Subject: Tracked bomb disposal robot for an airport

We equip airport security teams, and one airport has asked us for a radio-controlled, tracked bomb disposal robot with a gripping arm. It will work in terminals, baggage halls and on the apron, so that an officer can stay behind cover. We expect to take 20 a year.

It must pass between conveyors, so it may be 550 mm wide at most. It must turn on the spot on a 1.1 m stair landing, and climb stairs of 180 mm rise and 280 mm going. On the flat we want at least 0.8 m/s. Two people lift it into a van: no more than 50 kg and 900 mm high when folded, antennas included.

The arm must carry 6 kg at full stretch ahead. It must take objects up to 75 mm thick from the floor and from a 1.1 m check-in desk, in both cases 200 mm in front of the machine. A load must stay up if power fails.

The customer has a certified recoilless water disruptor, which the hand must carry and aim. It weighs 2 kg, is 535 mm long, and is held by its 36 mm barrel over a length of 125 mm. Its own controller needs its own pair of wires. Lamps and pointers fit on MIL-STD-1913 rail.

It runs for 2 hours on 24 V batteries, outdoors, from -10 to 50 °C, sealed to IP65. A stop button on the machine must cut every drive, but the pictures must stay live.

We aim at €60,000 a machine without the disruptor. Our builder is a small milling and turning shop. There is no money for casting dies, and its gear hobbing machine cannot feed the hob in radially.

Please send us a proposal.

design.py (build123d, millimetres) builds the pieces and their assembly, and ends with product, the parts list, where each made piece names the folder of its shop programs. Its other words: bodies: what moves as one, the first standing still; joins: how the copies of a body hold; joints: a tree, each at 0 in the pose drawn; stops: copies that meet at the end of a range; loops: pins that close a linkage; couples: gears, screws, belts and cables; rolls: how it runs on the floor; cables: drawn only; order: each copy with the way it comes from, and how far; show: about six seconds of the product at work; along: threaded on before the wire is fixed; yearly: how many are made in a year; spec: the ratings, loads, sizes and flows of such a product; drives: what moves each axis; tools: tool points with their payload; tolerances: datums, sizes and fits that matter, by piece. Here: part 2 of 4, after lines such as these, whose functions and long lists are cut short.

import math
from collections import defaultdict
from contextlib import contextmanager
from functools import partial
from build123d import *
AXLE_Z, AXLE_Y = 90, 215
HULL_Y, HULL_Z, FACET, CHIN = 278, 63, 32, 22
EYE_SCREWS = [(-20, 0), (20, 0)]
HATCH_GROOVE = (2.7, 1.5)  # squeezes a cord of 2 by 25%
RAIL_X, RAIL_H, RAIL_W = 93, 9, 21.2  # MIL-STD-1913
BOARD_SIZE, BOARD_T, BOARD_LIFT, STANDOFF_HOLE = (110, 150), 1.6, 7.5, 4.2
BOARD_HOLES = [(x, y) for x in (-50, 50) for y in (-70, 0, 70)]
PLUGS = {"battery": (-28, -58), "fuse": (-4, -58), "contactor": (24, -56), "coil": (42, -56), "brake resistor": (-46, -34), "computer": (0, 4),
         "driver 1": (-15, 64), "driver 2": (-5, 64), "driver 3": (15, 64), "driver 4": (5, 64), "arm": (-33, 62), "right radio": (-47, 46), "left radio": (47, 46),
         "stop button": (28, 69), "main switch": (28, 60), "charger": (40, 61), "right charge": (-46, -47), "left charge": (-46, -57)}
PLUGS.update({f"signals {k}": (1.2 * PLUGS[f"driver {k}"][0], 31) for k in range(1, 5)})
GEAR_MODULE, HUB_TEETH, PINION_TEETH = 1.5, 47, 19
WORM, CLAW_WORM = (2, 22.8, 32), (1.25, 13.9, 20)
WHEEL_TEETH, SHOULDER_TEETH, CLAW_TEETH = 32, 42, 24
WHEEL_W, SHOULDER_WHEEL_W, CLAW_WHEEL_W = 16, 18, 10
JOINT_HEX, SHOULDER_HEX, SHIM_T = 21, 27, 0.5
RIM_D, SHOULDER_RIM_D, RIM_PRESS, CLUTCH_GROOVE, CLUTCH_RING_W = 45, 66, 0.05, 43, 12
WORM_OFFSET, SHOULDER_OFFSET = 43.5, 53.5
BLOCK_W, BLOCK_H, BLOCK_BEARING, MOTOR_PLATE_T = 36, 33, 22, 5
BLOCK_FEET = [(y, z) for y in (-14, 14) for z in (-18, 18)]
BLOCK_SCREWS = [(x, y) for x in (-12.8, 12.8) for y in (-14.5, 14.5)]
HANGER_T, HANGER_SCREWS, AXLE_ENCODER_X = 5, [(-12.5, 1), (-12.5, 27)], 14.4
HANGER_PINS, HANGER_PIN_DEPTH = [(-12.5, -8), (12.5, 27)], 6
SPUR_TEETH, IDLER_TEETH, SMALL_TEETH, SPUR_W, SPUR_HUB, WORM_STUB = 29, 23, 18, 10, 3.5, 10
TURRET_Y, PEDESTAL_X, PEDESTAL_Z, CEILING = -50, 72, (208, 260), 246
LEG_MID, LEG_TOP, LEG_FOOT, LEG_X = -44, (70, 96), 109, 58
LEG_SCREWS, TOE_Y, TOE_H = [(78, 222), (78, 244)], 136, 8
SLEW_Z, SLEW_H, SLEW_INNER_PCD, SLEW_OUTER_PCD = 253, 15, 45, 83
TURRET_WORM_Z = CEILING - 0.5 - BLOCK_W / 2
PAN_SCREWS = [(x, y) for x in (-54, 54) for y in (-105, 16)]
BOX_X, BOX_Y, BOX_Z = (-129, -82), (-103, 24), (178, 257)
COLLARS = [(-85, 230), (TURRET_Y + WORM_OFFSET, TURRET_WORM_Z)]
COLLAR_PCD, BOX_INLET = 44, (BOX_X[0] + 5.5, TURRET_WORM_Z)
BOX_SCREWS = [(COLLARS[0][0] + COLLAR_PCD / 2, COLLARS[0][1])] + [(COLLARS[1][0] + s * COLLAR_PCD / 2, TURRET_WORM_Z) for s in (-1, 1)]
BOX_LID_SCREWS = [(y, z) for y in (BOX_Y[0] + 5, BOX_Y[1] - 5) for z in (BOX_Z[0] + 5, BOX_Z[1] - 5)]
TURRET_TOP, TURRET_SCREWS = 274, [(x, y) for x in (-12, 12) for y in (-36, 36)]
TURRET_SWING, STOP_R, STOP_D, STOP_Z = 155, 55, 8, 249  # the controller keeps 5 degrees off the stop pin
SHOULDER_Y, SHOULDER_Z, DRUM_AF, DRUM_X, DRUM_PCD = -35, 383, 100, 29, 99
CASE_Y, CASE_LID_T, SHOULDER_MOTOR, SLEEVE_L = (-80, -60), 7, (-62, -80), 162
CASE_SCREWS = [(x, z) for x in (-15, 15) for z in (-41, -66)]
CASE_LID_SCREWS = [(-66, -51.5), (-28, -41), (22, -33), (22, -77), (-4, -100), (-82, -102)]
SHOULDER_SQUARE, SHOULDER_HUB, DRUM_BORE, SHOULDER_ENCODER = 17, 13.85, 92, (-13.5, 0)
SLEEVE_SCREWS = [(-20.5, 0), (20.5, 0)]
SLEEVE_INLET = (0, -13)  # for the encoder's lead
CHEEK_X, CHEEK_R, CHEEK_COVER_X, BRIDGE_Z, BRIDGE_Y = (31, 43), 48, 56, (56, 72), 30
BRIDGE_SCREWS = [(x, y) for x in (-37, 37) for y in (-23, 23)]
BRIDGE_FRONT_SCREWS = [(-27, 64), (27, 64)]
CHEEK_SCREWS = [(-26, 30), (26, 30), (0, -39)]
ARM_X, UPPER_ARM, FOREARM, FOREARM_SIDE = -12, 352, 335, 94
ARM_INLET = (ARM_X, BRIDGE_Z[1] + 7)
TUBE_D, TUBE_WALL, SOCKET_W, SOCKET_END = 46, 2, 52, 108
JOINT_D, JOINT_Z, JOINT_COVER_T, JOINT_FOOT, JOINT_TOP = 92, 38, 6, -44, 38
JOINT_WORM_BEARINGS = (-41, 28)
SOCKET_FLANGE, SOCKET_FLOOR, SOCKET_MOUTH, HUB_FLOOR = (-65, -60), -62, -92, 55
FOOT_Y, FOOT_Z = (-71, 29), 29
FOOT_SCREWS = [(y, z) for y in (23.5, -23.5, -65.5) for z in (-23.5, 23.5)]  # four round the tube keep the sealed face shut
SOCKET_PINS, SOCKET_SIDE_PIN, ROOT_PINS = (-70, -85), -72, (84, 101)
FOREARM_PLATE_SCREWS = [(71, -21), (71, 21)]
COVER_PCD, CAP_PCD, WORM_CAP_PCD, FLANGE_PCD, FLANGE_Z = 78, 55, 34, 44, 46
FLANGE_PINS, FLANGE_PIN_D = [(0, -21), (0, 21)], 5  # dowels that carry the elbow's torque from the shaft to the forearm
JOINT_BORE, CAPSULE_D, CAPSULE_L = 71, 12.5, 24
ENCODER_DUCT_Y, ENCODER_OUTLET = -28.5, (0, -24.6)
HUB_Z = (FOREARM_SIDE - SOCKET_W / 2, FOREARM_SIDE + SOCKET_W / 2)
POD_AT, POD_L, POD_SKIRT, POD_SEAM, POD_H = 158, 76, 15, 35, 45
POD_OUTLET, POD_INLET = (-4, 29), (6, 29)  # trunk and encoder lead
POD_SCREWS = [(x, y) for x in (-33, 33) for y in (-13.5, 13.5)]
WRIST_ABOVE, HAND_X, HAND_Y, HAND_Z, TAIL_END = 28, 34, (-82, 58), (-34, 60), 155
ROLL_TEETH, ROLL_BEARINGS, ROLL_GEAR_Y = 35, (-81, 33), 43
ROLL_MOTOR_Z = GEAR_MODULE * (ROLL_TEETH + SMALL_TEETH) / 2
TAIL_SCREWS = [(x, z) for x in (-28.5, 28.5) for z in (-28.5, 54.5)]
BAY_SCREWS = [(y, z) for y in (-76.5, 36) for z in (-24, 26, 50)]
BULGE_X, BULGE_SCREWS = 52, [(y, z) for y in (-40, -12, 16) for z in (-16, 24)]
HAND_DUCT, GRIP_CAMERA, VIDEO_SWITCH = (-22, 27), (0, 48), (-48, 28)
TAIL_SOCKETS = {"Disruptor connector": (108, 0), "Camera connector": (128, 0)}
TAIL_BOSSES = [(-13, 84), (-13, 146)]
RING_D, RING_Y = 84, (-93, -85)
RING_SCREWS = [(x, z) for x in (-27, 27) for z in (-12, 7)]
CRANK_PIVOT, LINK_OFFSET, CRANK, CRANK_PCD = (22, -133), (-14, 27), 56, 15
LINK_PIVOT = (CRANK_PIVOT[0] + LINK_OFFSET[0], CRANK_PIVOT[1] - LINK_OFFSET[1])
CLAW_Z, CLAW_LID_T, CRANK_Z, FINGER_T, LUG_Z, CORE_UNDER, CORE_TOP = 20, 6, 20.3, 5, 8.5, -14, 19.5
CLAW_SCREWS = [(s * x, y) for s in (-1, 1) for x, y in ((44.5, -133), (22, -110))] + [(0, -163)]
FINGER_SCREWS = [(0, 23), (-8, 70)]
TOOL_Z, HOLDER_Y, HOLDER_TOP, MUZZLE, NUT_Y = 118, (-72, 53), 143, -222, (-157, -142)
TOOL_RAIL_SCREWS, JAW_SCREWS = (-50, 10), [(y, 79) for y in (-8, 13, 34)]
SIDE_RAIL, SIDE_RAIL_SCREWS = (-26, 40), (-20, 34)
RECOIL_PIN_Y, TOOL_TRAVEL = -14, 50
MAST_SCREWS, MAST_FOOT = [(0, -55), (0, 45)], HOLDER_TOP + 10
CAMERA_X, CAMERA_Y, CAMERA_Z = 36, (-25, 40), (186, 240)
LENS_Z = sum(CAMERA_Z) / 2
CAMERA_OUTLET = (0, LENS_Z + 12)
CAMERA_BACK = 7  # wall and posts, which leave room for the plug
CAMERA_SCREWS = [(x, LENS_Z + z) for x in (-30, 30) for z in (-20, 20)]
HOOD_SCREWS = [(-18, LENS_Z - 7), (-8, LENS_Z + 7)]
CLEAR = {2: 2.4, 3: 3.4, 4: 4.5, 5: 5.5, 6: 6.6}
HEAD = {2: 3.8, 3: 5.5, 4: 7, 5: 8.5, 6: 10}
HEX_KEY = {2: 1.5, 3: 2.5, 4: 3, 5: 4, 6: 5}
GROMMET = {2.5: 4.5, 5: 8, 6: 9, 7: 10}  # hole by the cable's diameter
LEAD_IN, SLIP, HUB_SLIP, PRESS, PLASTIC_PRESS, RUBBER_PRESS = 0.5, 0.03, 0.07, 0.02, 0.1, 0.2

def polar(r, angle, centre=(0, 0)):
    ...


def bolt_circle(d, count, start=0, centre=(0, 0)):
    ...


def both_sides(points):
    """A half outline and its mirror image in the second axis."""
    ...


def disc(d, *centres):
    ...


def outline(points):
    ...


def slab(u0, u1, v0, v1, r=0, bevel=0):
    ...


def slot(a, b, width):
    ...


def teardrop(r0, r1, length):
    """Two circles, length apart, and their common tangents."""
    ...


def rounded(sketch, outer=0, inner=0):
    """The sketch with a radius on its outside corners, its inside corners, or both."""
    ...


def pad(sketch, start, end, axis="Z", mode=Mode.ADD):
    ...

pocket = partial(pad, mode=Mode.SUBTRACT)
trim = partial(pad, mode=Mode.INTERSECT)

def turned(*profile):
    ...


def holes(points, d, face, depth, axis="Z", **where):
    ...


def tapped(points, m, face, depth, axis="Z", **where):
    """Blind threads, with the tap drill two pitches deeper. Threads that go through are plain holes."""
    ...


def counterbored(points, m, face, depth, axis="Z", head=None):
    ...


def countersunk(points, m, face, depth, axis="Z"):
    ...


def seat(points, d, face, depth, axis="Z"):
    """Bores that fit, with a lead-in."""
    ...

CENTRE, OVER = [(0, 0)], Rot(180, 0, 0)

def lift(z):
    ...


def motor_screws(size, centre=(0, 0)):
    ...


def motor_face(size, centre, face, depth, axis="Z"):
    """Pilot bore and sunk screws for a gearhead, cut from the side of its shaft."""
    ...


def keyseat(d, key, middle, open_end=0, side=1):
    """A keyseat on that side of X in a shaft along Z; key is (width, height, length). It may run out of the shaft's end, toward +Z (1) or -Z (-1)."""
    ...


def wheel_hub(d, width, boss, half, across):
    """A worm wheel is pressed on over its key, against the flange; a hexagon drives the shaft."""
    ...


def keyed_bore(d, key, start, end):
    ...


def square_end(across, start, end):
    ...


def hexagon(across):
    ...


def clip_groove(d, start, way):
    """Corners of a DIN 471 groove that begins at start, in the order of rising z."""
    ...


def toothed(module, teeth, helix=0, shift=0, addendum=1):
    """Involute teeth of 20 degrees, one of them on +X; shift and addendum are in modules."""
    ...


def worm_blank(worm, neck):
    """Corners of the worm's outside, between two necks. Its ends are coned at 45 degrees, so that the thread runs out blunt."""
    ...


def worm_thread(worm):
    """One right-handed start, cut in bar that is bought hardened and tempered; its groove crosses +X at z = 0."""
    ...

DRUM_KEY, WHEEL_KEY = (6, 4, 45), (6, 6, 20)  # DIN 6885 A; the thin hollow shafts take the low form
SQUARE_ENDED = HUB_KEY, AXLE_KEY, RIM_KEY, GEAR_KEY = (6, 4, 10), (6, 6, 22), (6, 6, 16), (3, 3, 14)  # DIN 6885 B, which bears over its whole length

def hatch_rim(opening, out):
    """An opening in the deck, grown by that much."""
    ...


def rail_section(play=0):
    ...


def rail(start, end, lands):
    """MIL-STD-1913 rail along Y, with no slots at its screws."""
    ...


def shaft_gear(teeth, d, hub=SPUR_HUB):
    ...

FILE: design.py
def make_worm_block():
    """Z is the worm's axis, and the wheel lies toward +X."""
    b = BLOCK_BEARING
    with BuildPart() as block:
        pad(slab(-BLOCK_H / 2, BLOCK_H / 2, -BLOCK_W / 2, BLOCK_W / 2), -b - 8, b + 11)
        seat(CENTRE, 28, -b - 8, 2 * b + 16 + SHIM_T)
        holes(CENTRE, 22, b + 11, -4)
        pocket(slab(-14.5, 14.5, -b, b, r=4.5), 2, BLOCK_H / 2, "X")
        pocket(slab(-BLOCK_W, BLOCK_W, -b, b), 8.5, BLOCK_H / 2, "X")
        pocket(slab(-BLOCK_W, BLOCK_W, -b - 1.5, b + 1.5), BLOCK_H / 2 - 1, BLOCK_H / 2, "X")
        tapped(BLOCK_SCREWS, 3, -b - 8, 6)
        tapped(BLOCK_FEET, 4, -BLOCK_H / 2, 6.5, "X")
        for s in (-1, 1):
            tapped(HANGER_SCREWS, 4, s * BLOCK_W / 2, -s * 6.5, "Y")
            seat(HANGER_PINS, 4 - PRESS, s * BLOCK_W / 2, -s * (HANGER_PIN_DEPTH + 0.5), "Y")
    return block.part


def make_axle_hanger():
    """Ties a flipper's worm block to its axle, so that the teeth cannot force them apart. Two dowels set the centres and carry the thrust"""
    axle = (WORM_OFFSET, 0)
    with BuildPart() as hanger:
        pad(rounded(outline([(-16.3, -13), (-16.3, 32), (17, 32), (WORM_OFFSET + 16, 9), (WORM_OFFSET + 16, -17), (WORM_OFFSET - 8, -17)]), outer=4), 0, HANGER_T)
        pocket(disc(22, (8, 6)), 0, HANGER_T)
        seat([axle], 23, HANGER_T, -HANGER_T)
        seat(HANGER_PINS, 4 + SLIP, HANGER_T, -HANGER_T)
        holes(HANGER_SCREWS, CLEAR[4], 0, HANGER_T)
    return hanger.part


def make_worm_motor_plate():
    with BuildPart() as plate:
        pad(slab(-BLOCK_H / 2 + 0.3, BLOCK_H / 2 - 0.3, -BLOCK_W / 2, BLOCK_W / 2, r=2), 0, MOTOR_PLATE_T)
        motor_face(32, (0, 0), MOTOR_PLATE_T, -MOTOR_PLATE_T)
        holes(CENTRE, 19, MOTOR_PLATE_T, -0.5)
        holes(BLOCK_SCREWS, CLEAR[3], 0, MOTOR_PLATE_T)
    return plate.part


# ---------------------------------------------------------------- pedestal and turret

PEDESTAL_REAR = TURRET_Y + WORM_OFFSET + BLOCK_H / 2


def pedestal_outline():
    front, rear = LEG_MID - LEG_TOP[0], LEG_MID + LEG_TOP[0]
    return rounded(outline(both_sides([(LEG_X, front - 16), (LEG_X, front + 5), (PEDESTAL_X, front + 5), (PEDESTAL_X, rear - 5), (LEG_X, rear - 5),
                                       (LEG_X, rear + 16), (46, rear + 16), (46, PEDESTAL_REAR + 5)])), inner=4.5)


def make_pedestal():
    low, top = PEDESTAL_Z
    front, axis = LEG_MID - LEG_TOP[0] - 16, [(0, TURRET_Y)]
    room = both_sides([(47, front + 5), (47, -100), (66, -100), (66, PEDESTAL_REAR)])
    with BuildPart() as pedestal:
        pad(pedestal_outline(), low, top)
        pocket(rounded(outline(room), outer=8.5), low, CEILING)
        pocket(rounded(outline(room) - disc(104, *axis) - slab(-36, 36, TURRET_Y, PEDESTAL_REAR) - slab(-66, 66, TURRET_Y - 18, TURRET_Y + 18), outer=6.5), low, top - 3)
        pocket(slab(-PEDESTAL_X, -50, PEDESTAL_REAR - BLOCK_H, PEDESTAL_REAR), low, CEILING)
        pocket(slab(-42, 42, low + 12, top - 14, r=4.5), front, front + 2, "Y")
        seat(axis, 95 + SLIP, top, SLEW_Z - top)
        holes(axis, 72, top, CEILING - top)
        holes(bolt_circle(SLEW_OUTER_PCD, 8, 22.5, axis[0]), 4, SLEW_Z, CEILING - SLEW_Z)
        holes([(x, TURRET_WORM_Z + z) for z, x in BLOCK_FEET], CLEAR[4], PEDESTAL_REAR, 5, "Y")
        for s in (-1, 1):
            holes([(LEG_MID + t * y, z) for t in (-1, 1) for y, z in LEG_SCREWS], 5, s * LEG_X, -s * 20, "X")
        holes(BOX_SCREWS[:2], 4, -PEDESTAL_X, 8, "X")
        tapped(BOX_SCREWS[2:], 4, -PEDESTAL_X, 8, "X")
        holes(COLLARS[:1], GROMMET[2.5], -PEDESTAL_X, 12, "X")
        tapped(PAN_SCREWS, 3, low, 7.5)
        seat([(0, TURRET_Y + STOP_R)], STOP_D - PRESS, top, STOP_Z - 0.7 - top)
    return pedestal.part


def make_pedestal_pan():
    with BuildPart() as pan:
        pad(pedestal_outline(), 0, 1.5)
        holes(PAN_SCREWS, CLEAR[3], 0, 1.5)
    return pan.part


RAIL_TOP = AXLE_Z + HULL_Z + RAIL_H


def leg(s):
    """The leg toward +Y, on the side s of X."""
    top, (near, far) = PEDESTAL_Z[1] + 2, LEG_TOP
    flank = [(near, top), (far - 10, top), (far, top - 10), (LEG_FOOT + 15, RAIL_TOP + TOE_H), (TOE_Y + 7, RAIL_TOP + TOE_H), (TOE_Y + 7, RAIL_TOP),
             (LEG_FOOT - 12, RAIL_TOP), (LEG_FOOT - 12, 182), (near, 210)]
    front = [(LEG_X, top), (78, top), (RAIL_X + 12, 215), (RAIL_X + 12, RAIL_TOP), (RAIL_X - 12, RAIL_TOP), (RAIL_X - 12, 188), (LEG_X, 210)]
    pad(rounded(outline(flank), inner=9), -2 * RAIL_X, 2 * RAIL_X, "X")
    trim(rounded(outline([(s * x, z) for x, z in front]), inner=9), 0, 2 * LEG_FOOT, "Y")
    pocket(rounded(outline([(LEG_FOOT - 8, 184), (LEG_FOOT - 8, 170), (LEG_FOOT + 10, 170), (LEG_FOOT - 6, 214), (near + 3, 214)]), outer=4.5), s * LEG_X, s * (RAIL_X + 9), "X")
    counterbored(LEG_SCREWS, 5, s * (LEG_X + 50), -s * 50, "X", head=40)
    holes([(s * RAIL_X, TOE_Y)], CLEAR[6], RAIL_TOP, TOE_H)


def make_pedestal_leg_a():
    with BuildPart() as leg_a:
        leg(1)
    return leg_a.part


def make_pedestal_leg_b():
    with BuildPart() as leg_b:
        leg(1)
        mirror(about=Plane.YZ, mode=Mode.REPLACE)
    return leg_b.part


def make_finned_collar():
    with BuildPart() as collar:
        pad(disc(56) - disc(3.4, *bolt_circle(56, 28, 180 / 28)) - disc(34), 0, -BOX_X[1] - PEDESTAL_X)
        holes(bolt_circle(COLLAR_PCD, 2), CLEAR[4], 0, -BOX_X[1] - PEDESTAL_X)
    return collar.part


def make_motor_box():
    room = slab(BOX_Y[0] + 2.5, BOX_Y[1] - 2.5, BOX_Z[0] + 2.5, BOX_Z[1] - 2.5, bevel=11)
    with BuildPart() as box:
        pad(slab(*BOX_Y, *BOX_Z, r=5), *BOX_X, "X")
        pocket(rounded(room, outer=8.5), BOX_X[0], BOX_X[1] - 3, "X")
        holes(COLLARS[1:], 34, BOX_X[1], -3, "X")
        holes(COLLARS[:1], GROMMET[2.5], BOX_X[1], -3, "X")
        holes(BOX_SCREWS, CLEAR[4], BOX_X[1], -3, "X")
        holes([BOX_INLET], GROMMET[5], BOX_Y[1], -3, "Y")
        holes(BOX_LID_SCREWS, 2.3, BOX_X[0], 10, "X")
    return box.part


def make_motor_box_lid():
    with BuildPart() as lid:
        pad(slab(*BOX_Y, *BOX_Z, r=5), BOX_X[0] - 3, BOX_X[0], "X")
        pocket(Sketch() + [slot((-90, z), (-38, z), 3.2) for z in range(194, 240, 6)], BOX_X[0] - 3, BOX_X[0] - 1.5, "X")
        holes(BOX_LID_SCREWS, CLEAR[3], BOX_X[0], -3, "X")
    return lid.part


def make_turret_spindle():
    """From the middle of its worm wheel."""
    top = SLEW_Z - TURRET_WORM_Z
    with BuildPart() as spindle:
        turned((0, -15.5), (20, -15.5, LEAD_IN), *clip_groove(20, -12, -1), (20, 12), (30, 12), (30, top - 5), (55, top - 5, 0.5), (55, top),
               (35 - SLIP, top), (35 - SLIP, top + 4, LEAD_IN), (0, top + 4))
        keyseat(20, WHEEL_KEY, 0)
        holes(bolt_circle(SLEW_INNER_PCD, 8), CLEAR[4], top, -5)
        holes(CENTRE, 15.1, -15.5, 2)
    return spindle.part


def make_turret_plate():
    """The lug at its front meets the pedestal's stop pin either way."""
    land, lug = SLEW_Z + SLEW_H, 180 - TURRET_SWING - math.degrees(math.asin(STOP_D / 2 / STOP_R))
    sector = disc(2 * STOP_R + STOP_D) & outline([(0, 0), polar(2 * STOP_R, -90 - lug), polar(2 * STOP_R, lug - 90)])
    with BuildPart() as plate:
        pad(rounded(disc(96) + sector, inner=3.2), land + 1, TURRET_TOP)
        turned((0, land - 4), (35 - SLIP, land - 4), (35 - SLIP, land), (56, land), (56, land + 1), (0, land + 1))
        holes(bolt_circle(SLEW_INNER_PCD, 8), 4, land, 6)
        holes(CENTRE, 25, land - 4, 10)
        countersunk(TURRET_SCREWS, 5, land + 1, 5)
    return plate.part


# ---------------------------------------------------------------- shoulder

SHOULDER_WORM, SHOULDER_WORM_BEARINGS = (0, -SHOULDER_OFFSET), (CASE_Y[1] + 2, 22)
DRUM_SCREWS = bolt_circle(DRUM_PCD, 8, 22.5)[:5] + bolt_circle(DRUM_PCD, 8, 22.5)[7:]


def shoulder_idler_spot():
    (x0, z0), (x1, z1), span = SHOULDER_MOTOR, SHOULDER_WORM, math.dist(SHOULDER_MOTOR, SHOULDER_WORM)
    near, far = (GEAR_MODULE * (teeth + IDLER_TEETH) / 2 for teeth in (SMALL_TEETH, SPUR_TEETH))
    angle = math.atan2(z1 - z0, x1 - x0) - math.acos((near ** 2 + span ** 2 - far ** 2) / (2 * near * span))
    return polar(near, math.degrees(angle), SHOULDER_MOTOR)


SHOULDER_IDLER = shoulder_idler_spot()


def drum_outline():
    return outline(bolt_circle(DRUM_AF / math.cos(math.pi / 8), 8, 22.5))


def make_turret_body():
    base, face = TURRET_TOP - SHOULDER_Z, DRUM_X - 5
    with BuildPart() as body:
        pad(drum_outline(), -DRUM_X, face, "X")
        pad(rounded(drum_outline() + slab(CASE_Y[1], 35, base, -34), inner=4.5), -20, 20, "X")
        pocket(disc(DRUM_BORE - 0.6), -14, face, "X")
        pocket(disc(DRUM_BORE - 0.6) - disc(55), 3 - DRUM_X, face, "X")
        seat(CENTRE, DRUM_BORE, face, -2, "X")
        seat(CENTRE, 47 - PRESS, -14, -12.1, "X")
        holes(CENTRE, 34, -DRUM_X, 4, "X")
        for s in (-1, 1):
            pocket(slab(-42, 12, base + 6, -74, r=7) + slab(-55, 30, base + 17, -74, r=7), s * 2, s * 20, "X")
        holes([SHOULDER_ENCODER], 7.1, DRUM_AF / 2, -8, "Y")
        seat([SHOULDER_WORM], 28, CASE_Y[1], SHOULDER_WORM_BEARINGS[1] + 8 - CASE_Y[1], "Y")
        holes([SHOULDER_WORM], 22, SHOULDER_WORM_BEARINGS[1], 9, "Y")
        tapped(DRUM_SCREWS, 3, face, -6, "X")
        tapped(CASE_SCREWS, 4, CASE_Y[1], 8, "Y")
        tapped([(x, y + TURRET_Y - SHOULDER_Y) for x, y in TURRET_SCREWS], 5, base, 12)
    return body.part


def make_shoulder_cover():
    with BuildPart() as cover:
        pad(drum_outline(), DRUM_X - 5, DRUM_X, "X")
        pad(disc(DRUM_BORE - SLIP), DRUM_X - 6.7, DRUM_X, "X")
        pocket(disc(DRUM_BORE - 6), DRUM_X - 7, DRUM_X - 3, "X")
        pad(disc(55), 14, DRUM_X, "X")
        seat(CENTRE, 47 - PRESS, 14, 12.1, "X")
        holes(CENTRE, 34, DRUM_X, -4, "X")
        countersunk(DRUM_SCREWS, 3, DRUM_X, -5, "X")
    return cover.part


def make_shoulder_hub():
    with BuildPart() as hub:
        wheel_hub(SHOULDER_RIM_D, SHOULDER_WHEEL_W, 40, SHOULDER_HUB, SHOULDER_HEX)
        holes(bolt_circle(51, 10)[1:], 10, -SHOULDER_HUB, 2 * SHOULDER_HUB)
    return hub.part


def geared_worm(bearings, gear_face):
    """A worm that slides into its two bearings, with a keyed seat for a spur gear at its -Z end."""
    near, far, d, shoulder = bearings[0] + 8, bearings[1], 12 - PRESS, gear_face + SPUR_HUB
    end = shoulder - GEAR_KEY[2]
    turned((0, end), (WORM_STUB - SLIP, end, LEAD_IN), (WORM_STUB - SLIP, shoulder), (d, shoulder, 0.3), (d, near), (16, near), *worm_blank(WORM, 16),
           (16, far), (d, far), (d, far + 8, LEAD_IN), (0, far + 8))
    keyseat(WORM_STUB, GEAR_KEY, (end + shoulder) / 2, -1)
    worm_thread(WORM)


SHOULDER_GEAR_Y, JOINT_GEAR_X = CASE_Y[1] - 7, JOINT_FOOT - 2


def make_shoulder_worm():
    with BuildPart() as worm:
        geared_worm(SHOULDER_WORM_BEARINGS, SHOULDER_GEAR_Y)
    return worm.part


def make_shoulder_shaft():
    end = CHEEK_X[1] - 0.5
    with BuildPart() as shaft:
        turned((0, -end), (25, -end, 1.5), (25, -14), (31, -14, LEAD_IN), (31, 14, LEAD_IN), (25, 14), (25, end, 1.5), (0, end))
        pocket(disc(40) - hexagon(SHOULDER_HEX - 2 * SLIP), -14, 14)
        for s in (-1, 1):
            square_end(SHOULDER_SQUARE, s * 25.5, s * end)
            tapped(CENTRE, 6, s * end, -s * 15)
    return shaft.part


def case_outline():
    return rounded(outline([(4, -108), (-84, -108), (-95, -76), (-73, -46), (-40, -46), (-24, -24), (18, -24), (28, -34), (28, -84)]), outer=8, inner=8)


def make_shoulder_gear_case():
    floor = CASE_Y[1] - MOTOR_PLATE_T
    with BuildPart() as case:
        pad(case_outline(), *CASE_Y, "Y")
        pad(disc(28 - SLIP, SHOULDER_WORM), CASE_Y[1], SHOULDER_WORM_BEARINGS[0] - SHIM_T, "Y")
        pocket(disc(49, SHOULDER_WORM, SHOULDER_MOTOR) + disc(44, SHOULDER_IDLER), CASE_Y[0], floor, "Y")
        holes([SHOULDER_WORM], 22, floor, 8, "Y")
        motor_face(32, SHOULDER_MOTOR, floor, MOTOR_PLATE_T, "Y")
        seat([SHOULDER_IDLER], 8 - PRESS, floor, MOTOR_PLATE_T, "Y")
        countersunk(CASE_SCREWS, 4, floor, MOTOR_PLATE_T, "Y")
        countersunk([(SHOULDER_MOTOR[0] + x, SHOULDER_MOTOR[1]) for x, _ in SLEEVE_SCREWS], 3, floor, MOTOR_PLATE_T, "Y")
        tapped(CASE_LID_SCREWS, 3, CASE_Y[0], 6, "Y")
    return case.part


def make_shoulder_gear_lid():
    front = CASE_Y[0] - CASE_LID_T
    with BuildPart() as lid:
        pad(case_outline(), front, CASE_Y[0], "Y")
        pocket(disc(49, SHOULDER_WORM), front + 2, CASE_Y[0], "Y")
        seat([SHOULDER_MOTOR], 22 - PRESS / 2, front, CASE_LID_T, "Y")
        seat([SHOULDER_IDLER], 8 + SLIP, CASE_Y[0], -5, "Y")
        holes(bolt_circle(27, 4, 45, SHOULDER_MOTOR), 3, front, CASE_LID_T, "Y")
        counterbored(CASE_LID_SCREWS, 3, front, CASE_LID_T, "Y")
    return lid.part


def make_spur_gear():
    with BuildPart() as gear:
        shaft_gear(SPUR_TEETH, WORM_STUB)
        holes(bolt_circle(25.5, 8, 22.5), 7.5, 0, SPUR_W)
    return gear.part


def make_joint_pinion():
    with BuildPart() as pinion:
        shaft_gear(SPUR_TEETH, 8)
        holes(bolt_circle(25.5, 8, 22.5), 7.5, 0, SPUR_W)
    return pinion.part


def make_small_pinion():
    """On the motors of shoulder and wrist roll."""
    with BuildPart() as pinion:
        shaft_gear(SMALL_TEETH, 8)
    return pinion.part


def make_idler_gear():
    with BuildPart() as gear:
        pad(toothed(GEAR_MODULE, IDLER_TEETH), 0, SPUR_W)
        pad(disc(14), -2.7, SPUR_W + 1.7)
        seat(CENTRE, 8 + SLIP, SPUR_W + 1.7, -SPUR_W - 4.4)
    return gear.part


def sleeve_section():
    fins = [Rot(0, 0, a) * slab(22, 28, -2, 2, r=1) for a in range(0, 360, 20)]
    return disc(48) + fins - rounded(disc(43) - disc(8, *SLEEVE_SCREWS), outer=1.5)


def make_finned_sleeve():
    with BuildPart() as sleeve:
        pad(sleeve_section(), 0, SLEEVE_L)
        tapped(SLEEVE_SCREWS, 3, 0, 6)
        tapped(SLEEVE_SCREWS, 3, SLEEVE_L, -6)
    return sleeve.part


def make_sleeve_cap():
    with BuildPart() as cap:
        turned((GROMMET[6], 0), (52, 0), (52, 3, 0.5), (GROMMET[6], 3))
        holes([SLEEVE_INLET], GROMMET[2.5], 0, 3)
        holes(SLEEVE_SCREWS, CLEAR[3], 0, 3)
    return cap.part


def cheek_outline():
    return disc(2 * CHEEK_R) + outline(both_sides([polar(CHEEK_R, 20), (BRIDGE_Y, BRIDGE_Z[0])]))


def make_shoulder_cheek():
    with BuildPart() as cheek:
        pad(cheek_outline(), *CHEEK_X, "X")
        pad(disc(31.5), 26, CHEEK_X[0], "X")
        pocket(disc(24, *[polar(31, a) for a in (-50, 0, 90, 180, 230)]), CHEEK_X[0] + 2, CHEEK_X[1], "X")
        pocket(slab(-SHOULDER_SQUARE / 2, SHOULDER_SQUARE / 2, -SHOULDER_SQUARE / 2, SHOULDER_SQUARE / 2), 26, CHEEK_X[1], "X")
        tapped(BRIDGE_SCREWS[2:], 5, BRIDGE_Z[0], -10)
        holes(CHEEK_SCREWS, 3, CHEEK_X[1], CHEEK_X[0] - CHEEK_X[1], "X")
    return cheek.part


def make_cheek_cover():
    with BuildPart() as cover:
        pad(rounded(disc(2 * CHEEK_R) + outline(both_sides([polar(CHEEK_R, 20), (BRIDGE_Y - 3, BRIDGE_Z[0] + 8)])), outer=8), CHEEK_X[1], CHEEK_COVER_X, "X")
        fillet(cover.faces().sort_by(Axis.X)[-1].edges(), 6)
        pad(disc(68), CHEEK_COVER_X, CHEEK_COVER_X + 1, "X")
        pocket(disc(2 * CHEEK_R - 8) - disc(13, *CHEEK_SCREWS), CHEEK_X[1], CHEEK_COVER_X - 3, "X")
        counterbored(CHEEK_SCREWS, 3, CHEEK_COVER_X, CHEEK_X[1] - CHEEK_COVER_X, "X", head=9)
    return cover.part

def socket_outline(centre=(0, 0)):
    return Pos(*centre) * slab(-SOCKET_W / 2, SOCKET_W / 2, -SOCKET_W / 2, SOCKET_W / 2, r=21)


def make_shoulder_bridge():
    tube = [(ARM_X, 0)]
    with BuildPart() as bridge:
        pad(slab(-CHEEK_X[1], CHEEK_X[1], -BRIDGE_Y, BRIDGE_Y, r=2), *BRIDGE_Z)
        pad(socket_outline(tube[0]), BRIDGE_Z[1], SOCKET_END)
        seat(tube, TUBE_D + 0.15, SOCKET_END, BRIDGE_Z[1] - SOCKET_END)
        holes(tube, TUBE_D - 2 * TUBE_WALL, BRIDGE_Z[1], -13)
        holes([ARM_INLET], GROMMET[7], BRIDGE_Y, -12, "Y")
        counterbored(BRIDGE_SCREWS, 5, BRIDGE_Z[1], BRIDGE_Z[0] - BRIDGE_Z[1], head=4)
        holes([(ARM_X, z) for z in ROOT_PINS], 3, -SOCKET_W / 2, 5, "Y")
        tapped(BRIDGE_FRONT_SCREWS, 3, -BRIDGE_Y, 6, "Y")
    return bridge.part


# ---------------------------------------------------------------- pitch joint of elbow and wrist

JOINT_WORM = (-WORM_OFFSET, 0)
COVER_SCREWS = bolt_circle(COVER_PCD, 4, 45)


def make_joint_housing():
    face, drum = JOINT_COVER_T - JOINT_Z, disc(JOINT_D) & slab(JOINT_FOOT, JOINT_D, -JOINT_D, JOINT_D)
    foot = slab(JOINT_FOOT, JOINT_FOOT + 9, *FOOT_Y)
    bays = (disc(JOINT_D - 7) - disc(54) - [Rot(0, 0, a) * slab(-50, 50, -4.5, 4.5) for a in (45, 135)]).faces().sort_by(Axis.X)[1:]
    with BuildPart() as housing:
        pad(drum, face, JOINT_Z)
        pad(rounded(drum + foot + slab(JOINT_FOOT, 0, 0, FOOT_Y[1]), inner=6.5), -FOOT_Z, FOOT_Z)
        pad(rounded(drum + foot + slab(JOINT_FOOT, 0, 0, FOOT_Y[1]) + slab(JOINT_FOOT, JOINT_TOP, -64, 0), inner=6.5), -20.5, 20.5)
        pocket(disc(JOINT_BORE), face, 19)
        pocket(rounded(Sketch(bays), outer=6.5), face, JOINT_Z - 6)
        seat(CENTRE, 47 - PRESS, 19, 12.3)
        holes(CENTRE, 38, 19, 19)
        seat(CENTRE, 42, JOINT_Z, -4)
        holes([ENCODER_OUTLET], GROMMET[2.5], -JOINT_D / 2, 6, "Y")
        seat([JOINT_WORM], 28, JOINT_TOP, JOINT_WORM_BEARINGS[0] - JOINT_TOP, "X")
        holes([JOINT_WORM], 22, JOINT_FOOT, 4, "X")
        holes([JOINT_WORM], 42, JOINT_TOP, 10, "X")
        tapped(COVER_SCREWS, 3, face, 7)
        tapped(bolt_circle(WORM_CAP_PCD, 6, 30, JOINT_WORM), 3, JOINT_TOP, -5.5, "X")
        tapped(FOOT_SCREWS[:4], 4, JOINT_FOOT, 9, "X")
        holes(FOOT_SCREWS[4:], 4, JOINT_FOOT, 9, "X")
    return housing.part


def make_joint_cover():
    z, face = -JOINT_Z, JOINT_COVER_T - JOINT_Z
    with BuildPart() as cover:
        turned((42, z, LEAD_IN), (JOINT_D, z, 3.5), (JOINT_D, face), (JOINT_BORE - SLIP, face), (JOINT_BORE - SLIP, face + 2, LEAD_IN), (48, face + 2), (48, z + 16, 0.5),
               (37, z + 16), (37, z + 14), (42, z + 14))
        counterbored(COVER_SCREWS, 3, z, JOINT_COVER_T, head=2)
        holes(bolt_circle(CAP_PCD, 8, 22.5), 3, z, JOINT_COVER_T + 2)
        pocket(slot((0, ENCODER_DUCT_Y + 2.3), (0, ENCODER_DUCT_Y - 0.5), 4), z, face + 2)
    return cover.part


def encoder_cap():
    """Clamps the fixed bearing and carries the output encoder, whose lead leaves through the cover."""
    z = -JOINT_Z
    turned((0, z - 11), (40, z - 11), (65, z - 4), (65, z), (42 - SLIP, z), (42 - SLIP, z + 1.9, LEAD_IN), (36, z + 1.9), (36, z - 6), (0, z - 6))
    counterbored(bolt_circle(CAP_PCD, 8, 22.5), 3, z - 11, 11, head=7)
    pocket(slot((0, 0), (0, ENCODER_DUCT_Y + 1), 5.5), z - 3.7, z + 2)


def make_elbow_cap():
    with BuildPart() as cap:
        encoder_cap()
    return cap.part


def make_wrist_cap():
    with BuildPart() as cap:
        encoder_cap()
        holes(CENTRE, GROMMET[6], -JOINT_Z - 11, 3)
        holes(CENTRE, 5.1, -JOINT_Z - 11, 11)
    return cap.part


def make_joint_hub():
    with BuildPart() as hub:
        wheel_hub(RIM_D, WHEEL_W, 33, 12, JOINT_HEX)
    return hub.part


def make_joint_shaft():
    """A hexagon drives it. At the wrist a slip ring lies in its bore, behind the encoder's magnet."""
    end = -JOINT_Z - 1.5
    with BuildPart() as shaft:
        turned((0, end), (20, end, LEAD_IN), *clip_groove(20, 2 - JOINT_Z, -1), (20, -11.5), (24, -11.5, LEAD_IN), (24, 12), (25, 12.5), (25, 31), (32, 31, LEAD_IN),
               (32, JOINT_Z + 1), (56, JOINT_Z + 1, 0.5), (56, FLANGE_Z, 0.5), (20 - SLIP, FLANGE_Z), (20 - SLIP, FLANGE_Z + 3, LEAD_IN), (0, FLANGE_Z + 3))
        pocket(disc(30) - hexagon(JOINT_HEX - 2 * SLIP), -12, 12)
        holes(bolt_circle(FLANGE_PCD, 6), 5, FLANGE_Z, JOINT_Z + 1 - FLANGE_Z)
        seat(FLANGE_PINS, FLANGE_PIN_D + SLIP, FLANGE_Z, JOINT_Z + 1 - FLANGE_Z)
        holes(CENTRE, 10, end, FLANGE_Z + 3 - end)
        holes(CENTRE, CAPSULE_D + 0.1, end, 2 + CAPSULE_L)
        holes(CENTRE, 15.1, end, 2)
    return shaft.part


def make_joint_spacer():
    with BuildPart() as spacer:
        turned((20.1, 0, 0.3), (27, 0, 0.3), (27, 12, 0.3), (20.1, 12, 0.3))
    return spacer.part


def make_joint_worm():
    with BuildPart() as worm:
        geared_worm(JOINT_WORM_BEARINGS, JOINT_GEAR_X)
    return worm.part


def make_worm_cap():
    with BuildPart() as cap:
        turned((0, 0), (22, 0), (22, SHIM_T - 2), (28 - SLIP, SHIM_T - 2, LEAD_IN), (28 - SLIP, 0), (41, 0), (41, 3.5, 0.5), (16, 3.5), (16, 5, 0.5), (0, 5))
        holes(bolt_circle(WORM_CAP_PCD, 6, 30), CLEAR[3], 0, 3.5)
    return cap.part


def make_joint_gear_case():
    """Holds the spur pair and the motor, which comes out of the tube with it."""
    floor = SOCKET_FLOOR + MOTOR_PLATE_T
    with BuildPart() as case:
        pad(slab(*FOOT_Y, -FOOT_Z, FOOT_Z, r=4), SOCKET_FLANGE[1], JOINT_FOOT, "X")
        pad(disc(TUBE_D - 2 * TUBE_WALL - 0.1), SOCKET_FLOOR, JOINT_FOOT, "X")
        pocket(disc(50, (0, 0), JOINT_WORM), floor, JOINT_FOOT, "X")
        motor_face(32, (0, 0), floor, -MOTOR_PLATE_T, "X")
        holes(FOOT_SCREWS, CLEAR[4], JOINT_FOOT, SOCKET_FLANGE[1] - JOINT_FOOT, "X")
    return case.part


def make_joint_socket():
    back, face = SOCKET_FLANGE
    with BuildPart() as socket:
        pad(slab(*FOOT_Y, -FOOT_Z, FOOT_Z, r=4), back, face, "X")
        pad(socket_outline(), SOCKET_MOUTH, face, "X")
        seat(CENTRE, TUBE_D + 0.15, SOCKET_MOUTH, SOCKET_FLOOR - SOCKET_MOUTH, "X")
        seat(CENTRE, TUBE_D - 2 * TUBE_WALL, face, SOCKET_FLOOR - face, "X")
        counterbored(FOOT_SCREWS, 4, back, face - back, "X", head=1.5)
        holes([(x, 0) for x in SOCKET_PINS], 3, SOCKET_W / 2, -5, "Y")
        holes([(SOCKET_SIDE_PIN, 0)], 3, -SOCKET_W / 2, 5)
    return socket.part


def make_elbow_ring():
    with BuildPart() as ring:
        turned((20, FLANGE_Z, LEAD_IN), (JOINT_D - 6, FLANGE_Z), (JOINT_D - 6, JOINT_Z + 1), (JOINT_D, JOINT_Z + 1, 0.5), (JOINT_D, HUB_Z[0], 0.5),
               (30 - SLIP, HUB_Z[0]), (30 - SLIP, HUB_Z[0] + 3, LEAD_IN), (20, HUB_Z[0] + 3))
        pocket(disc(JOINT_D - 6) - disc(53), FLANGE_Z, HUB_Z[0] - 3)
        holes(bolt_circle(FLANGE_PCD, 6), CLEAR[5], FLANGE_Z, HUB_Z[0] - FLANGE_Z)
        seat(FLANGE_PINS, FLANGE_PIN_D - PRESS, FLANGE_Z, HUB_Z[0] - FLANGE_Z)
    return ring.part


def make_forearm_hub():
    half, tube = SOCKET_W / 2, [(0, FOREARM_SIDE)]
    with BuildPart() as hub:
        pad(rounded(disc(JOINT_D) + slab(0, 76, -half, half), inner=9), *HUB_Z)
        pad(socket_outline(tube[0]), 76, SOCKET_END, "X")
        pocket(rounded(disc(JOINT_D - 6) & Rot(0, 0, 45) * slab(-34.5, 34.5, -34.5, 34.5), outer=9), HUB_Z[0] + 6, HUB_Z[1])
        seat(CENTRE, 30, HUB_Z[0], 6)
        holes(bolt_circle(FLANGE_PCD, 6), CLEAR[5], HUB_Z[0], 6)
        seat(FLANGE_PINS, FLANGE_PIN_D + SLIP, HUB_Z[0], 6)
        seat(tube, TUBE_D + 0.15, SOCKET_END, HUB_FLOOR - SOCKET_END, "X")
        holes(tube, TUBE_D - 2 * TUBE_WALL, HUB_FLOOR, -30, "X")
        tapped([(x, FOREARM_SIDE + z) for x, z in FOREARM_PLATE_SCREWS], 3, -half, 8, "Y")
        holes([(x, FOREARM_SIDE) for x in ROOT_PINS], 3, -half, 5, "Y")
        tapped(COVER_SCREWS, 3, HUB_Z[1], -6)
    return hub.part


def make_forearm_plate():
    with BuildPart() as plate:
        pad(slab(44, 76, -25.5, 25.5, r=3) - [slab(47, 66, s * 2, s * 22, r=2) for s in (-1, 1)], 0, 2)
        holes(FOREARM_PLATE_SCREWS, CLEAR[3], 0, 2)
    return plate.part


def make_forearm_lid():
    with BuildPart() as lid:
        turned((GROMMET[6], 0), (JOINT_D, 0), (JOINT_D, 4, 1), (GROMMET[6], 4))
        pocket(disc(68) - disc(12), 0, 2.5)
        pocket(disc(68), 0, 1)
        holes(COVER_SCREWS, CLEAR[3], 0, 4)
    return lid.part


def make_driver_pod():
    """A saddle on the tube, which lies along X; its skirts end in a land of 1.5."""
    half = POD_L / 2
    with BuildPart() as pod:
        pad(slab(-half, half, -19, 19) - slab(9 - half, half - 9, -15, 15) - slab(0, half - 3, -9, 9), POD_SKIRT, POD_SEAM)
        pocket(disc(TUBE_D + 0.1), -half, half, "X")
        holes([POD_OUTLET], GROMMET[6], half, -3, "X")
        holes([POD_INLET], GROMMET[2.5], half, -3, "X")
        holes(POD_SCREWS, 2.3, POD_SEAM, -9)
    return pod.part


def make_pod_lid():
    half = POD_L / 2
    with BuildPart() as lid:
        pad(outline(both_sides([(half, POD_SEAM), (half, POD_SEAM + 2), (half - 8, POD_H)])), -19, 19, "Y")
        chamfer(lid.faces().sort_by(Axis.Z)[-1].edges().filter_by(Axis.X), 2)
        pocket(slab(11 - half, half - 11, -15, 15), POD_SEAM, POD_H - 3)
        counterbored(POD_SCREWS, 3, POD_H, POD_SEAM - POD_H, head=POD_H - POD_SEAM - 2)
    return lid.part


# ---------------------------------------------------------------- hand and claw

def hand_outline(bevel):
    return slab(-HAND_X, HAND_X, *HAND_Z, bevel=bevel)


def make_hand_body():
    """The edge under the bay is square, so that the cover has a land all round."""
    wrist = (0, WRIST_ABOVE)
    with BuildPart() as body:
        pad(hand_outline(4) + slab(-HAND_X, 0, HAND_Z[0], 0), *HAND_Y, "Y")
        pocket(slab(-71, 30, HAND_Z[0] + 3, HAND_Z[1] - 6, r=10), -HAND_X, HAND_X - 5, "X")
        pocket(rounded(slab(4 - HAND_X, HAND_X - 4, HAND_Z[0] + 3, HAND_Z[1] - 3, bevel=10), outer=8.5), ROLL_BEARINGS[1] + 7, HAND_Y[1], "Y")
        holes(CENTRE, 44, HAND_Y[0], HAND_Y[1] - HAND_Y[0], "Y")
        seat(CENTRE, 47 - PRESS, HAND_Y[0], ROLL_BEARINGS[0] + 7 - HAND_Y[0], "Y")
        seat(CENTRE, 47 - PRESS, ROLL_BEARINGS[1] + 7, -7, "Y")
        holes([HAND_DUCT], 10.5, HAND_Y[1], -30, "Y")
        seat([(0, ROLL_MOTOR_Z)], 16 - PRESS / 2, ROLL_BEARINGS[1] + 7, -5, "Y")
        holes([(0, ROLL_MOTOR_Z)], 13, ROLL_BEARINGS[1] + 7, -7, "Y")
        holes([GRIP_CAMERA], 8.1, HAND_Y[0], 20, "Y")
        seat([wrist], 20, HAND_X, -5, "X")
        holes(bolt_circle(FLANGE_PCD, 6, 0, wrist), CLEAR[5], HAND_X, -5, "X")
        tapped(TAIL_SCREWS, 3, HAND_Y[1], -8, "Y")
        tapped(BAY_SCREWS, 3, -HAND_X, 6, "X")
        holes([(0, y) for y in TOOL_RAIL_SCREWS], 5, HAND_Z[1], -6)
    return body.part


def make_hand_cover():
    """The bulge holds the driver of roll and claw."""
    with BuildPart() as cover:
        pad(slab(-81, 41, HAND_Z[0], HAND_Z[1] - 4, r=4), -HAND_X - 3, -HAND_X, "X")
        pad(slab(-56, 32, -27, 35, bevel=6), -BULGE_X, -HAND_X, "X")
        chamfer(cover.faces().sort_by(Axis.X)[0].edges(), 2)
        pocket(slab(-53, 29, -24, 32, r=7), 3 - BULGE_X, -HAND_X, "X")
        pocket(Sketch() + [slot((-46, z), (22, z), 3.2) for z in range(-8, 17, 6)], -BULGE_X, 1.2 - BULGE_X, "X")
        holes(BAY_SCREWS, CLEAR[3], -HAND_X, -3, "X")
        holes(BULGE_SCREWS, CLEAR[3], -BULGE_X, 3, "X")
    return cover.part


def make_roll_motor_plate():
    with BuildPart() as plate:
        pad(hand_outline(4), HAND_Y[1], HAND_Y[1] + MOTOR_PLATE_T, "Y")
        motor_face(32, (0, ROLL_MOTOR_Z), HAND_Y[1], MOTOR_PLATE_T, "Y")
        holes(CENTRE, 7.9, HAND_Y[1], MOTOR_PLATE_T, "Y")
        holes([HAND_DUCT], 10.5, HAND_Y[1], MOTOR_PLATE_T, "Y")
        holes(TAIL_SCREWS, CLEAR[3], HAND_Y[1], MOTOR_PLATE_T, "Y")
    return plate.part


def make_tail_cover():
    start = HAND_Y[1] + MOTOR_PLATE_T
    with BuildPart() as cover:
        pad(hand_outline(16), start, TAIL_END, "Y")
        chamfer(cover.faces().sort_by(Axis.Y)[-1].edges(), 1.5)
        pad(hand_outline(4), start, start + 4, "Y")
        pocket(slab(2.5 - HAND_X, HAND_X - 2.5, HAND_Z[0] + 2.5, HAND_Z[1] - 2.5, bevel=14.5), start, TAIL_END - 3, "Y")
        holes(TAIL_SCREWS, CLEAR[3], start, 4, "Y")
        holes(TAIL_SOCKETS.values(), 8.4, HAND_X, -3, "X")
        pad(disc(9, *TAIL_BOSSES), HAND_Z[1], HAND_Z[1] + 7)
        holes(TAIL_BOSSES, 2.3, HAND_Z[1] + 7, -8)
    return cover.part


def make_roll_hub():
    """Z runs aft. The claw's motor and the slip ring lie in its bore."""
    (front, back), d, waist = RING_Y, 35 - PRESS, (ROLL_BEARINGS[0] + 9, ROLL_BEARINGS[1] - 2)
    with BuildPart() as hub:
        turned((10.1, front + 0.5), (13, front + 0.5), (13, front), (RING_D, front, 0.5), (RING_D, back, 0.5), (39, back), (39, ROLL_BEARINGS[0]), (d, ROLL_BEARINGS[0]),
               (d, waist[0]), (27, waist[0]), (27, waist[1]), (d, waist[1]),
               *clip_groove(d, ROLL_GEAR_Y + SPUR_W, 1), (d, HAND_Y[1] - 1, LEAD_IN), (22.5, HAND_Y[1] - 1, LEAD_IN), (22.5, front + 5), (10.1, front + 5))
        keyseat(35, HUB_KEY, ROLL_GEAR_Y + SPUR_W / 2, 1)
        holes([(x, -z) for x, z in RING_SCREWS], CLEAR[4], back, front - back)
        counterbored(motor_screws(22), 2, front, 5, head=2.6)
    return hub.part


def make_roll_gear():
    with BuildPart() as gear:
        pad(toothed(GEAR_MODULE, ROLL_TEETH), 0, SPUR_W)
        pad(disc(42), -3, 0)
        keyed_bore(35 + HUB_SLIP, HUB_KEY, -3, SPUR_W)
    return gear.part


CRANK_PIVOTS, LINK_PIVOTS = both_sides([CRANK_PIVOT]), both_sides([LINK_PIVOT])
CLAW_BEARINGS = (RING_Y[0] - 6 - CRANK_PIVOT[1], -18)  # from the worm's middle, aft
CLAW_SET_SCREW = CLAW_BEARINGS[0] - 4
CLAW_SPINDLE_D, CLAW_PIN = 21.95, (0, -9)
CLAW_GLAND = (24.4, 1.9)  # squeezes an O-ring 22 x 1.5 by 18%


def claw_outline():
    return rounded(disc(54, *CRANK_PIVOTS) + slab(-34, 34, CRANK_PIVOT[1], RING_Y[0]) + slab(-16, 16, -169, CRANK_PIVOT[1]), inner=6.5)


def make_claw_housing():
    top = CLAW_Z - CLAW_LID_T
    with BuildPart() as housing:
        pad(claw_outline(), -CLAW_Z, top)
        pocket(slot(*CRANK_PIVOTS, 20) + disc(35, *CRANK_PIVOTS), -10, top)
        seat(CRANK_PIVOTS, 22, -10, 10 - CLAW_Z)
        seat(CENTRE, 19, RING_Y[0], CRANK_PIVOT[1] + CLAW_BEARINGS[1] - SHIM_T - RING_Y[0], "Y")
        holes(CENTRE, 14, CRANK_PIVOT[1], CLAW_BEARINGS[1] - 1.2, "Y")
        pocket(slab(-60, 60, -170, LINK_PIVOT[1] + 6), -4.2, 4.2)
        holes(CRANK_PIVOTS, CLAW_GLAND[0], -CLAW_Z, CLAW_GLAND[1])
        holes([(0, CRANK_PIVOT[1] + CLAW_SET_SCREW)], CLEAR[3], top, -top)
        seat(LINK_PIVOTS, 4 - PRESS, top, -top - CLAW_Z)
        tapped(CLAW_SCREWS, 3, top, -6.5)
        tapped(RING_SCREWS, 4, RING_Y[0], -9.5, "Y")
    return housing.part


def make_claw_lid():
    with BuildPart() as lid:
        pad(claw_outline(), CLAW_Z - CLAW_LID_T, CLAW_Z)
        seat(CRANK_PIVOTS, 22, CLAW_Z - CLAW_LID_T, CLAW_LID_T)
        holes(CRANK_PIVOTS, CLAW_GLAND[0], CLAW_Z, -CLAW_GLAND[1])
        counterbored(CLAW_SCREWS, 3, CLAW_Z, -CLAW_LID_T)
    return lid.part


def make_claw_worm():
    """Z runs aft, to the motor."""
    rear, front = CLAW_BEARINGS
    with BuildPart() as worm:
        turned((0, front), (8 - PRESS, front, LEAD_IN), (8 - PRESS, front + 6), (10.4, front + 6), *worm_blank(CLAW_WORM, 10.4), (10.4, rear), (8, rear), (8, rear + 6, LEAD_IN), (0, rear + 6))
        seat(CENTRE, 4, rear + 6, -14)
        holes([(0, CLAW_SET_SCREW)], 3, 6, -6, "X")
        worm_thread(CLAW_WORM)
    return worm.part


def make_claw_spindle():
    with BuildPart() as spindle:
        turned((0, -CRANK_Z), (CLAW_SPINDLE_D, -CRANK_Z, LEAD_IN), (CLAW_SPINDLE_D, CRANK_Z, LEAD_IN), (0, CRANK_Z))
        holes(CENTRE, 8.5, -CRANK_Z, 2 * CRANK_Z)
        seat([CLAW_PIN], 4 - PRESS, CLAW_SPINDLE_D / 2, -CLAW_SPINDLE_D, "X")
        for s in (-1, 1):
            tapped(bolt_circle(CRANK_PCD, 3, 60 + 90 / CLAW_TEETH), 3, s * CRANK_Z, -s * 6)
    return spindle.part


def make_claw_crank():
    with BuildPart() as crank:
        pad(rounded(teardrop(18, 5, 30) + slot((0, 0), (CRANK, 0), 14), inner=20), CRANK_Z, CRANK_Z + FINGER_T)
        pad(disc(33), CRANK_Z, CRANK_Z + FINGER_T + 2)
        pad(disc(13, (CRANK, 0)), LUG_Z + 0.3, CRANK_Z)
        seat([(CRANK, 0)], 5 - PRESS, LUG_Z + 0.3, 13)
        counterbored(bolt_circle(CRANK_PCD, 3, 60), 3, CRANK_Z + FINGER_T + 2, -FINGER_T - 2, head=2)
    return crank.part


def make_claw_link():
    with BuildPart() as link:
        pad(slot((0, 0), (CRANK, 0), 10), -4, 4)
        seat([(0, 0), (CRANK, 0)], 4 + SLIP, 4, -8)
    return link.part


def make_finger_core():
    """From the crank pin: X outward, Y ahead. Its plates lie off centre, so that the two hooks pass each other."""
    with BuildPart() as core:
        pad(rounded(outline([(7, -7), (6, 36), (-2, 56), (-2, 76), (-8, 86), (-21, 86), (-21, 21), (-7, 8), (-7, -7)]), outer=4, inner=7), CORE_UNDER, CORE_TOP)
        for s in (-1, 1):
            pocket(slab(-30, 30, -10, 14), s * LUG_Z, s * CORE_TOP)
        pocket(slab(41, 64, CORE_UNDER + 4, CORE_TOP - 4, r=4.5), -18, 10, "X")
        pocket(slab(-10, 37, -4.2, 4.2, r=3.2), -21, -8, "X")
        seat(CENTRE, 5 + SLIP, LUG_Z, -2 * LUG_Z)
        seat([LINK_OFFSET], 4 - PRESS, CORE_TOP, CORE_UNDER - CORE_TOP)
        tapped(FINGER_SCREWS, 3, CORE_TOP, -6)
        tapped(FINGER_SCREWS, 3, CORE_UNDER, 6)
    return core.part


def make_finger_plate():
    with BuildPart() as plate:
        with BuildSketch():
            with BuildLine():
                heel = ThreePointArc((-10, 15), (2, 13), (9, 24))
                back = ThreePointArc(heel @ 1, (7.5, 37), (3, 48))
                waist = ThreePointArc(back @ 1, (0.5, 59), (1, 70))
                hook = ThreePointArc(waist @ 1, (-5, 94), (-24, 108))
                tip = Polyline(hook @ 1, (-28, 107), (-34, 108.5), (-36, 106), (-34, 102.5), (-26, 100))
                throat = ThreePointArc(tip @ 1, (-17, 92), (-14, 80))
                grip = Line(throat @ 1, (-16, 58))
                ThreePointArc(grip @ 1, (-8, 37), heel @ 0)
            make_face()
        extrude(amount=FINGER_T, dir=(0, 0, 1))
        holes(FINGER_SCREWS, CLEAR[3], 0, FINGER_T)
    return plate.part


def make_jaw_pad():
    with BuildPart() as jaw_pad:
        pad(outline([(-21, 38), (-21, 82)] + [(-24 if k % 2 else -25, 82 - 2.75 * k) for k in range(17)]), 0, 20)
    return jaw_pad.part


# ---------------------------------------------------------------- disruptor holder and aiming camera

def make_tool_rail():
    with BuildPart() as tool_rail:
        rail(-70, 44, (*TOOL_RAIL_SCREWS, RECOIL_PIN_Y))
        seat([(0, RECOIL_PIN_Y)], 5 - PRESS, RAIL_H, -RAIL_H)
        countersunk([(0, y) for y in TOOL_RAIL_SCREWS], 5, RAIL_H, -RAIL_H)
    return tool_rail.part


def make_side_rail():
    """For a lamp or a pointer, on the right of the disruptor's holder."""
    with BuildPart() as side_rail:
        rail(*SIDE_RAIL, SIDE_RAIL_SCREWS)
        countersunk([(0, y) for y in SIDE_RAIL_SCREWS], 3, RAIL_H, -RAIL_H)
    return side_rail.part


def make_rail_clamp():
    """It rocks on the heel along its top, so that its screws draw the vee onto the rail."""
    with BuildPart() as clamp:
        pad(slab(-20, 46, HAND_Z[1] + 1, 86, r=3), 9, 17, "X")
        pocket(Pos(0, HAND_Z[1]) * rail_section(), -20, 46, "Y")
        pocket(slab(9, 11.5, HAND_Z[1] + 5.1, HAND_Z[1] + 7.2), -20, 46, "Y")
        pocket(slab(9, 9.4, HAND_Z[1], 83), -20, 46, "Y")
        holes(JAW_SCREWS, CLEAR[5], 9, 8, "X")
    return clamp.part


def make_disruptor_holder():
    front, back = HOLDER_Y
    with BuildPart() as holder:
        pad(slab(-22, 22, TOOL_Z - 22, HOLDER_TOP + 3, bevel=8), front, back, "Y")
        pad(slab(front, front + 45, TOOL_Z - 13, TOOL_Z + 13), -29, 29, "X")
        pad(slab(-9, 9, -24, back), HAND_Z[1] + RAIL_H, TOOL_Z)
        pocket(slot((0, RECOIL_PIN_Y), (0, RECOIL_PIN_Y + TOOL_TRAVEL), 5.2), HAND_Z[1] + RAIL_H, HAND_Z[1] + RAIL_H + 3.5)
        holes([(0, TOOL_Z)], 36.2, front, back - front, "Y")
        pocket(slab(-11, 11, front, back), HOLDER_TOP, HOLDER_TOP + 3)
        holes(JAW_SCREWS, 5, -9, 18, "X")
        holes([(y, TOOL_Z) for y in SIDE_RAIL_SCREWS], 3, -22, 6, "X")
        holes(MAST_SCREWS, 4, HOLDER_TOP, -10)
    return holder.part


def make_camera_case():
    front, back = CAMERA_Y
    posts = [(x, LENS_Z) for x, _ in EYE_SCREWS]
    with BuildPart() as case:
        pad(slab(-CAMERA_X, CAMERA_X, *CAMERA_Z, bevel=4), front, back, "Y")
        mast = outline([(-62, HOLDER_TOP), (52, HOLDER_TOP), (52, MAST_FOOT), (16, MAST_FOOT), (16, CAMERA_Z[0]), (front, CAMERA_Z[0]), (-40, MAST_FOOT), (-62, MAST_FOOT)])
        pad(rounded(mast, inner=6), -10.7, 10.7, "X")
        for s in (-1, 1):
            pocket(slab(-20, 8, HOLDER_TOP + 10, CAMERA_Z[0] - 8, r=5), s * 3, s * 11, "X")
        pocket(slab(10 - CAMERA_X, CAMERA_X - 10, CAMERA_Z[0] + 3, CAMERA_Z[1] - 3, r=3), front, back - 3, "Y")
        holes(CAMERA_SCREWS, 2.3, front, 10, "Y")
        for s in (-1, 1):
            holes(HOOD_SCREWS, 2.3, s * CAMERA_X, -s * 10, "X")
        pad(disc(9, *posts), back - CAMERA_BACK, back, "Y")
        holes(posts, CLEAR[3], back, -CAMERA_BACK, "Y")
        holes([CAMERA_OUTLET], GROMMET[5], back, -3, "Y")
        holes(MAST_SCREWS, CLEAR[4], HOLDER_TOP, MAST_FOOT - HOLDER_TOP)
    return case.part


def make_camera_front():
    front = CAMERA_Y[0]
    with BuildPart() as plate:
        pad(slab(-CAMERA_X, CAMERA_X, *CAMERA_Z, bevel=4), front - 3.5, front, "Y")
        pocket(slab(-16.2, 16.2, LENS_Z - 14.2, LENS_Z + 14.2, r=3.2), front - 2, front, "Y")
        pocket(slab(-13, 13, LENS_Z - 11, LENS_Z + 11, r=3.2), front - 3.5, front, "Y")
        holes(CAMERA_SCREWS, CLEAR[3], front, -3.5, "Y")
    return plate.part


def make_camera_hood():
    top = CAMERA_Z[1]
    with BuildPart() as hood:
        pad(slab(-CAMERA_X - 2.5, CAMERA_X + 2.5, 0, top + 2.7, bevel=5.5), -52, -2, "Y")
        pocket(slab(-CAMERA_X, CAMERA_X, 0, top + 0.2, bevel=4), -52, -2, "Y")
        trim(outline([(-2, LENS_Z - 16), (-40, LENS_Z - 16), (-52, top - 8), (-52, top + 3), (-2, top + 3)]), -50, 50, "X")
        holes(HOOD_SCREWS, CLEAR[3], -50, 100, "X")
    return hood.part


def make_power_board():
    with BuildPart() as board:
        pad(slab(-BOARD_SIZE[0] / 2, BOARD_SIZE[0] / 2, -BOARD_SIZE[1] / 2, BOARD_SIZE[1] / 2), 0, BOARD_T)
        holes(BOARD_HOLES, 3.2, 0, BOARD_T)
        holes([PLUGS["fuse"]], 2.4, 0, BOARD_T)
    return board.part


# ---------------------------------------------------------------- bought parts

def plain(*profile):
    with BuildPart() as part:
        turned(*profile)
    return part.part


def ring(bore, d, length):
    return plain((bore, 0), (d, 0), (d, length), (bore, length))


def dowel(d, length):
    return plain((0, 0), (d, 0, d / 10), (d, length, d / 10), (0, length))


def o_ring(bore, cord):
    with BuildPart() as part:
        Torus((bore + cord) / 2, cord / 2)
    return part.part


def hatch_seal(opening):
    path = lift(HATCH_GROOVE[1] - 1) * hatch_rim(opening, 1 + HATCH_GROOVE[0] / 2).face().outer_wire()
    with BuildPart() as part:
        add(Solid.sweep(Face(Wire.make_circle(1, Plane(path @ 0, z_dir=path % 0))), path))
    return part.part


def screw(kind, m, length):
    shank = [(0, -length), (m, -length, 0.12 * m)]
    head, key = {"Cap": ([(m, 0), (HEAD.get(m), 0), (HEAD.get(m), m, m / 10)], HEX_KEY.get(m)),
                 "Button": ([(m, 0), (1.9 * m, 0), (1.9 * m, 0.08 * m), (1.72 * m, 0.22 * m), (0.8 * m, 0.55 * m)], 0.62 * m),
                 "Countersunk": ([(m, -0.62 * m), (2.24 * m, 0)], 0.62 * m),
                 "Set": ([(m, 0)], m / 2),
                 "Tapping": ([(m, 0), (5.6, 0), (5.6, 2.2, 0.8)], 2)}[kind]
    top = head[-1][1]
    with BuildPart() as part:
        turned(*shank, *head, (0, top))
        pocket(hexagon(key), top - 0.45 * m, top)
    return part.part


def raceway(d, width):
    return [(d, 0.3 * width), (d - 0.25 * width, 0.5 * width), (d, 0.7 * width)]


def inner_ring(bore, d, width):
    rim = bore + 0.32 * (d - bore)
    return plain((bore, 0), (rim, 0), *raceway(rim, width), (rim, width), (bore, width))


def outer_ring(bore, d, width):
    """With its balls and seals, which lie a little under the faces."""
    lip, land = bore + 0.32 * (d - bore) + 0.1, d - 0.3 * (d - bore)
    return plain((lip, 0.3), (land, 0.3), (land, 0), (d, 0, 0.3), (d, width, 0.3), (land, width), (land, width - 0.3), (lip, width - 0.3), *raceway(lip, width)[::-1])


def slew_ring(outer):
    with BuildPart() as part:
        if outer:
            turned((66.1, 0), (95, 0, 0.5), (95, SLEW_H, 0.5), (66.1, SLEW_H), (66.1, 11), (73.1, 7.5), (66.1, 4))
            counterbored(bolt_circle(SLEW_OUTER_PCD, 8, 22.5), 4, SLEW_H, -SLEW_H, head=5)
        else:
            turned((35, 0, 0.5), (66, 0), (66, 4), (73, 7.5), (66, 11), (66, SLEW_H), (35, SLEW_H, 0.5))
            holes(bolt_circle(SLEW_INNER_PCD, 8), CLEAR[4], 0, SLEW_H)
    return part.part


def parallel_key(w, h, length):
    square = (w, h, length) in SQUARE_ENDED
    with BuildPart() as part:
        pad(slab(-w / 2, w / 2, -length / 2, length / 2) if square else slot((0, (w - length) / 2), (0, (length - w) / 2), w), 0, h, "X")
    return part.part
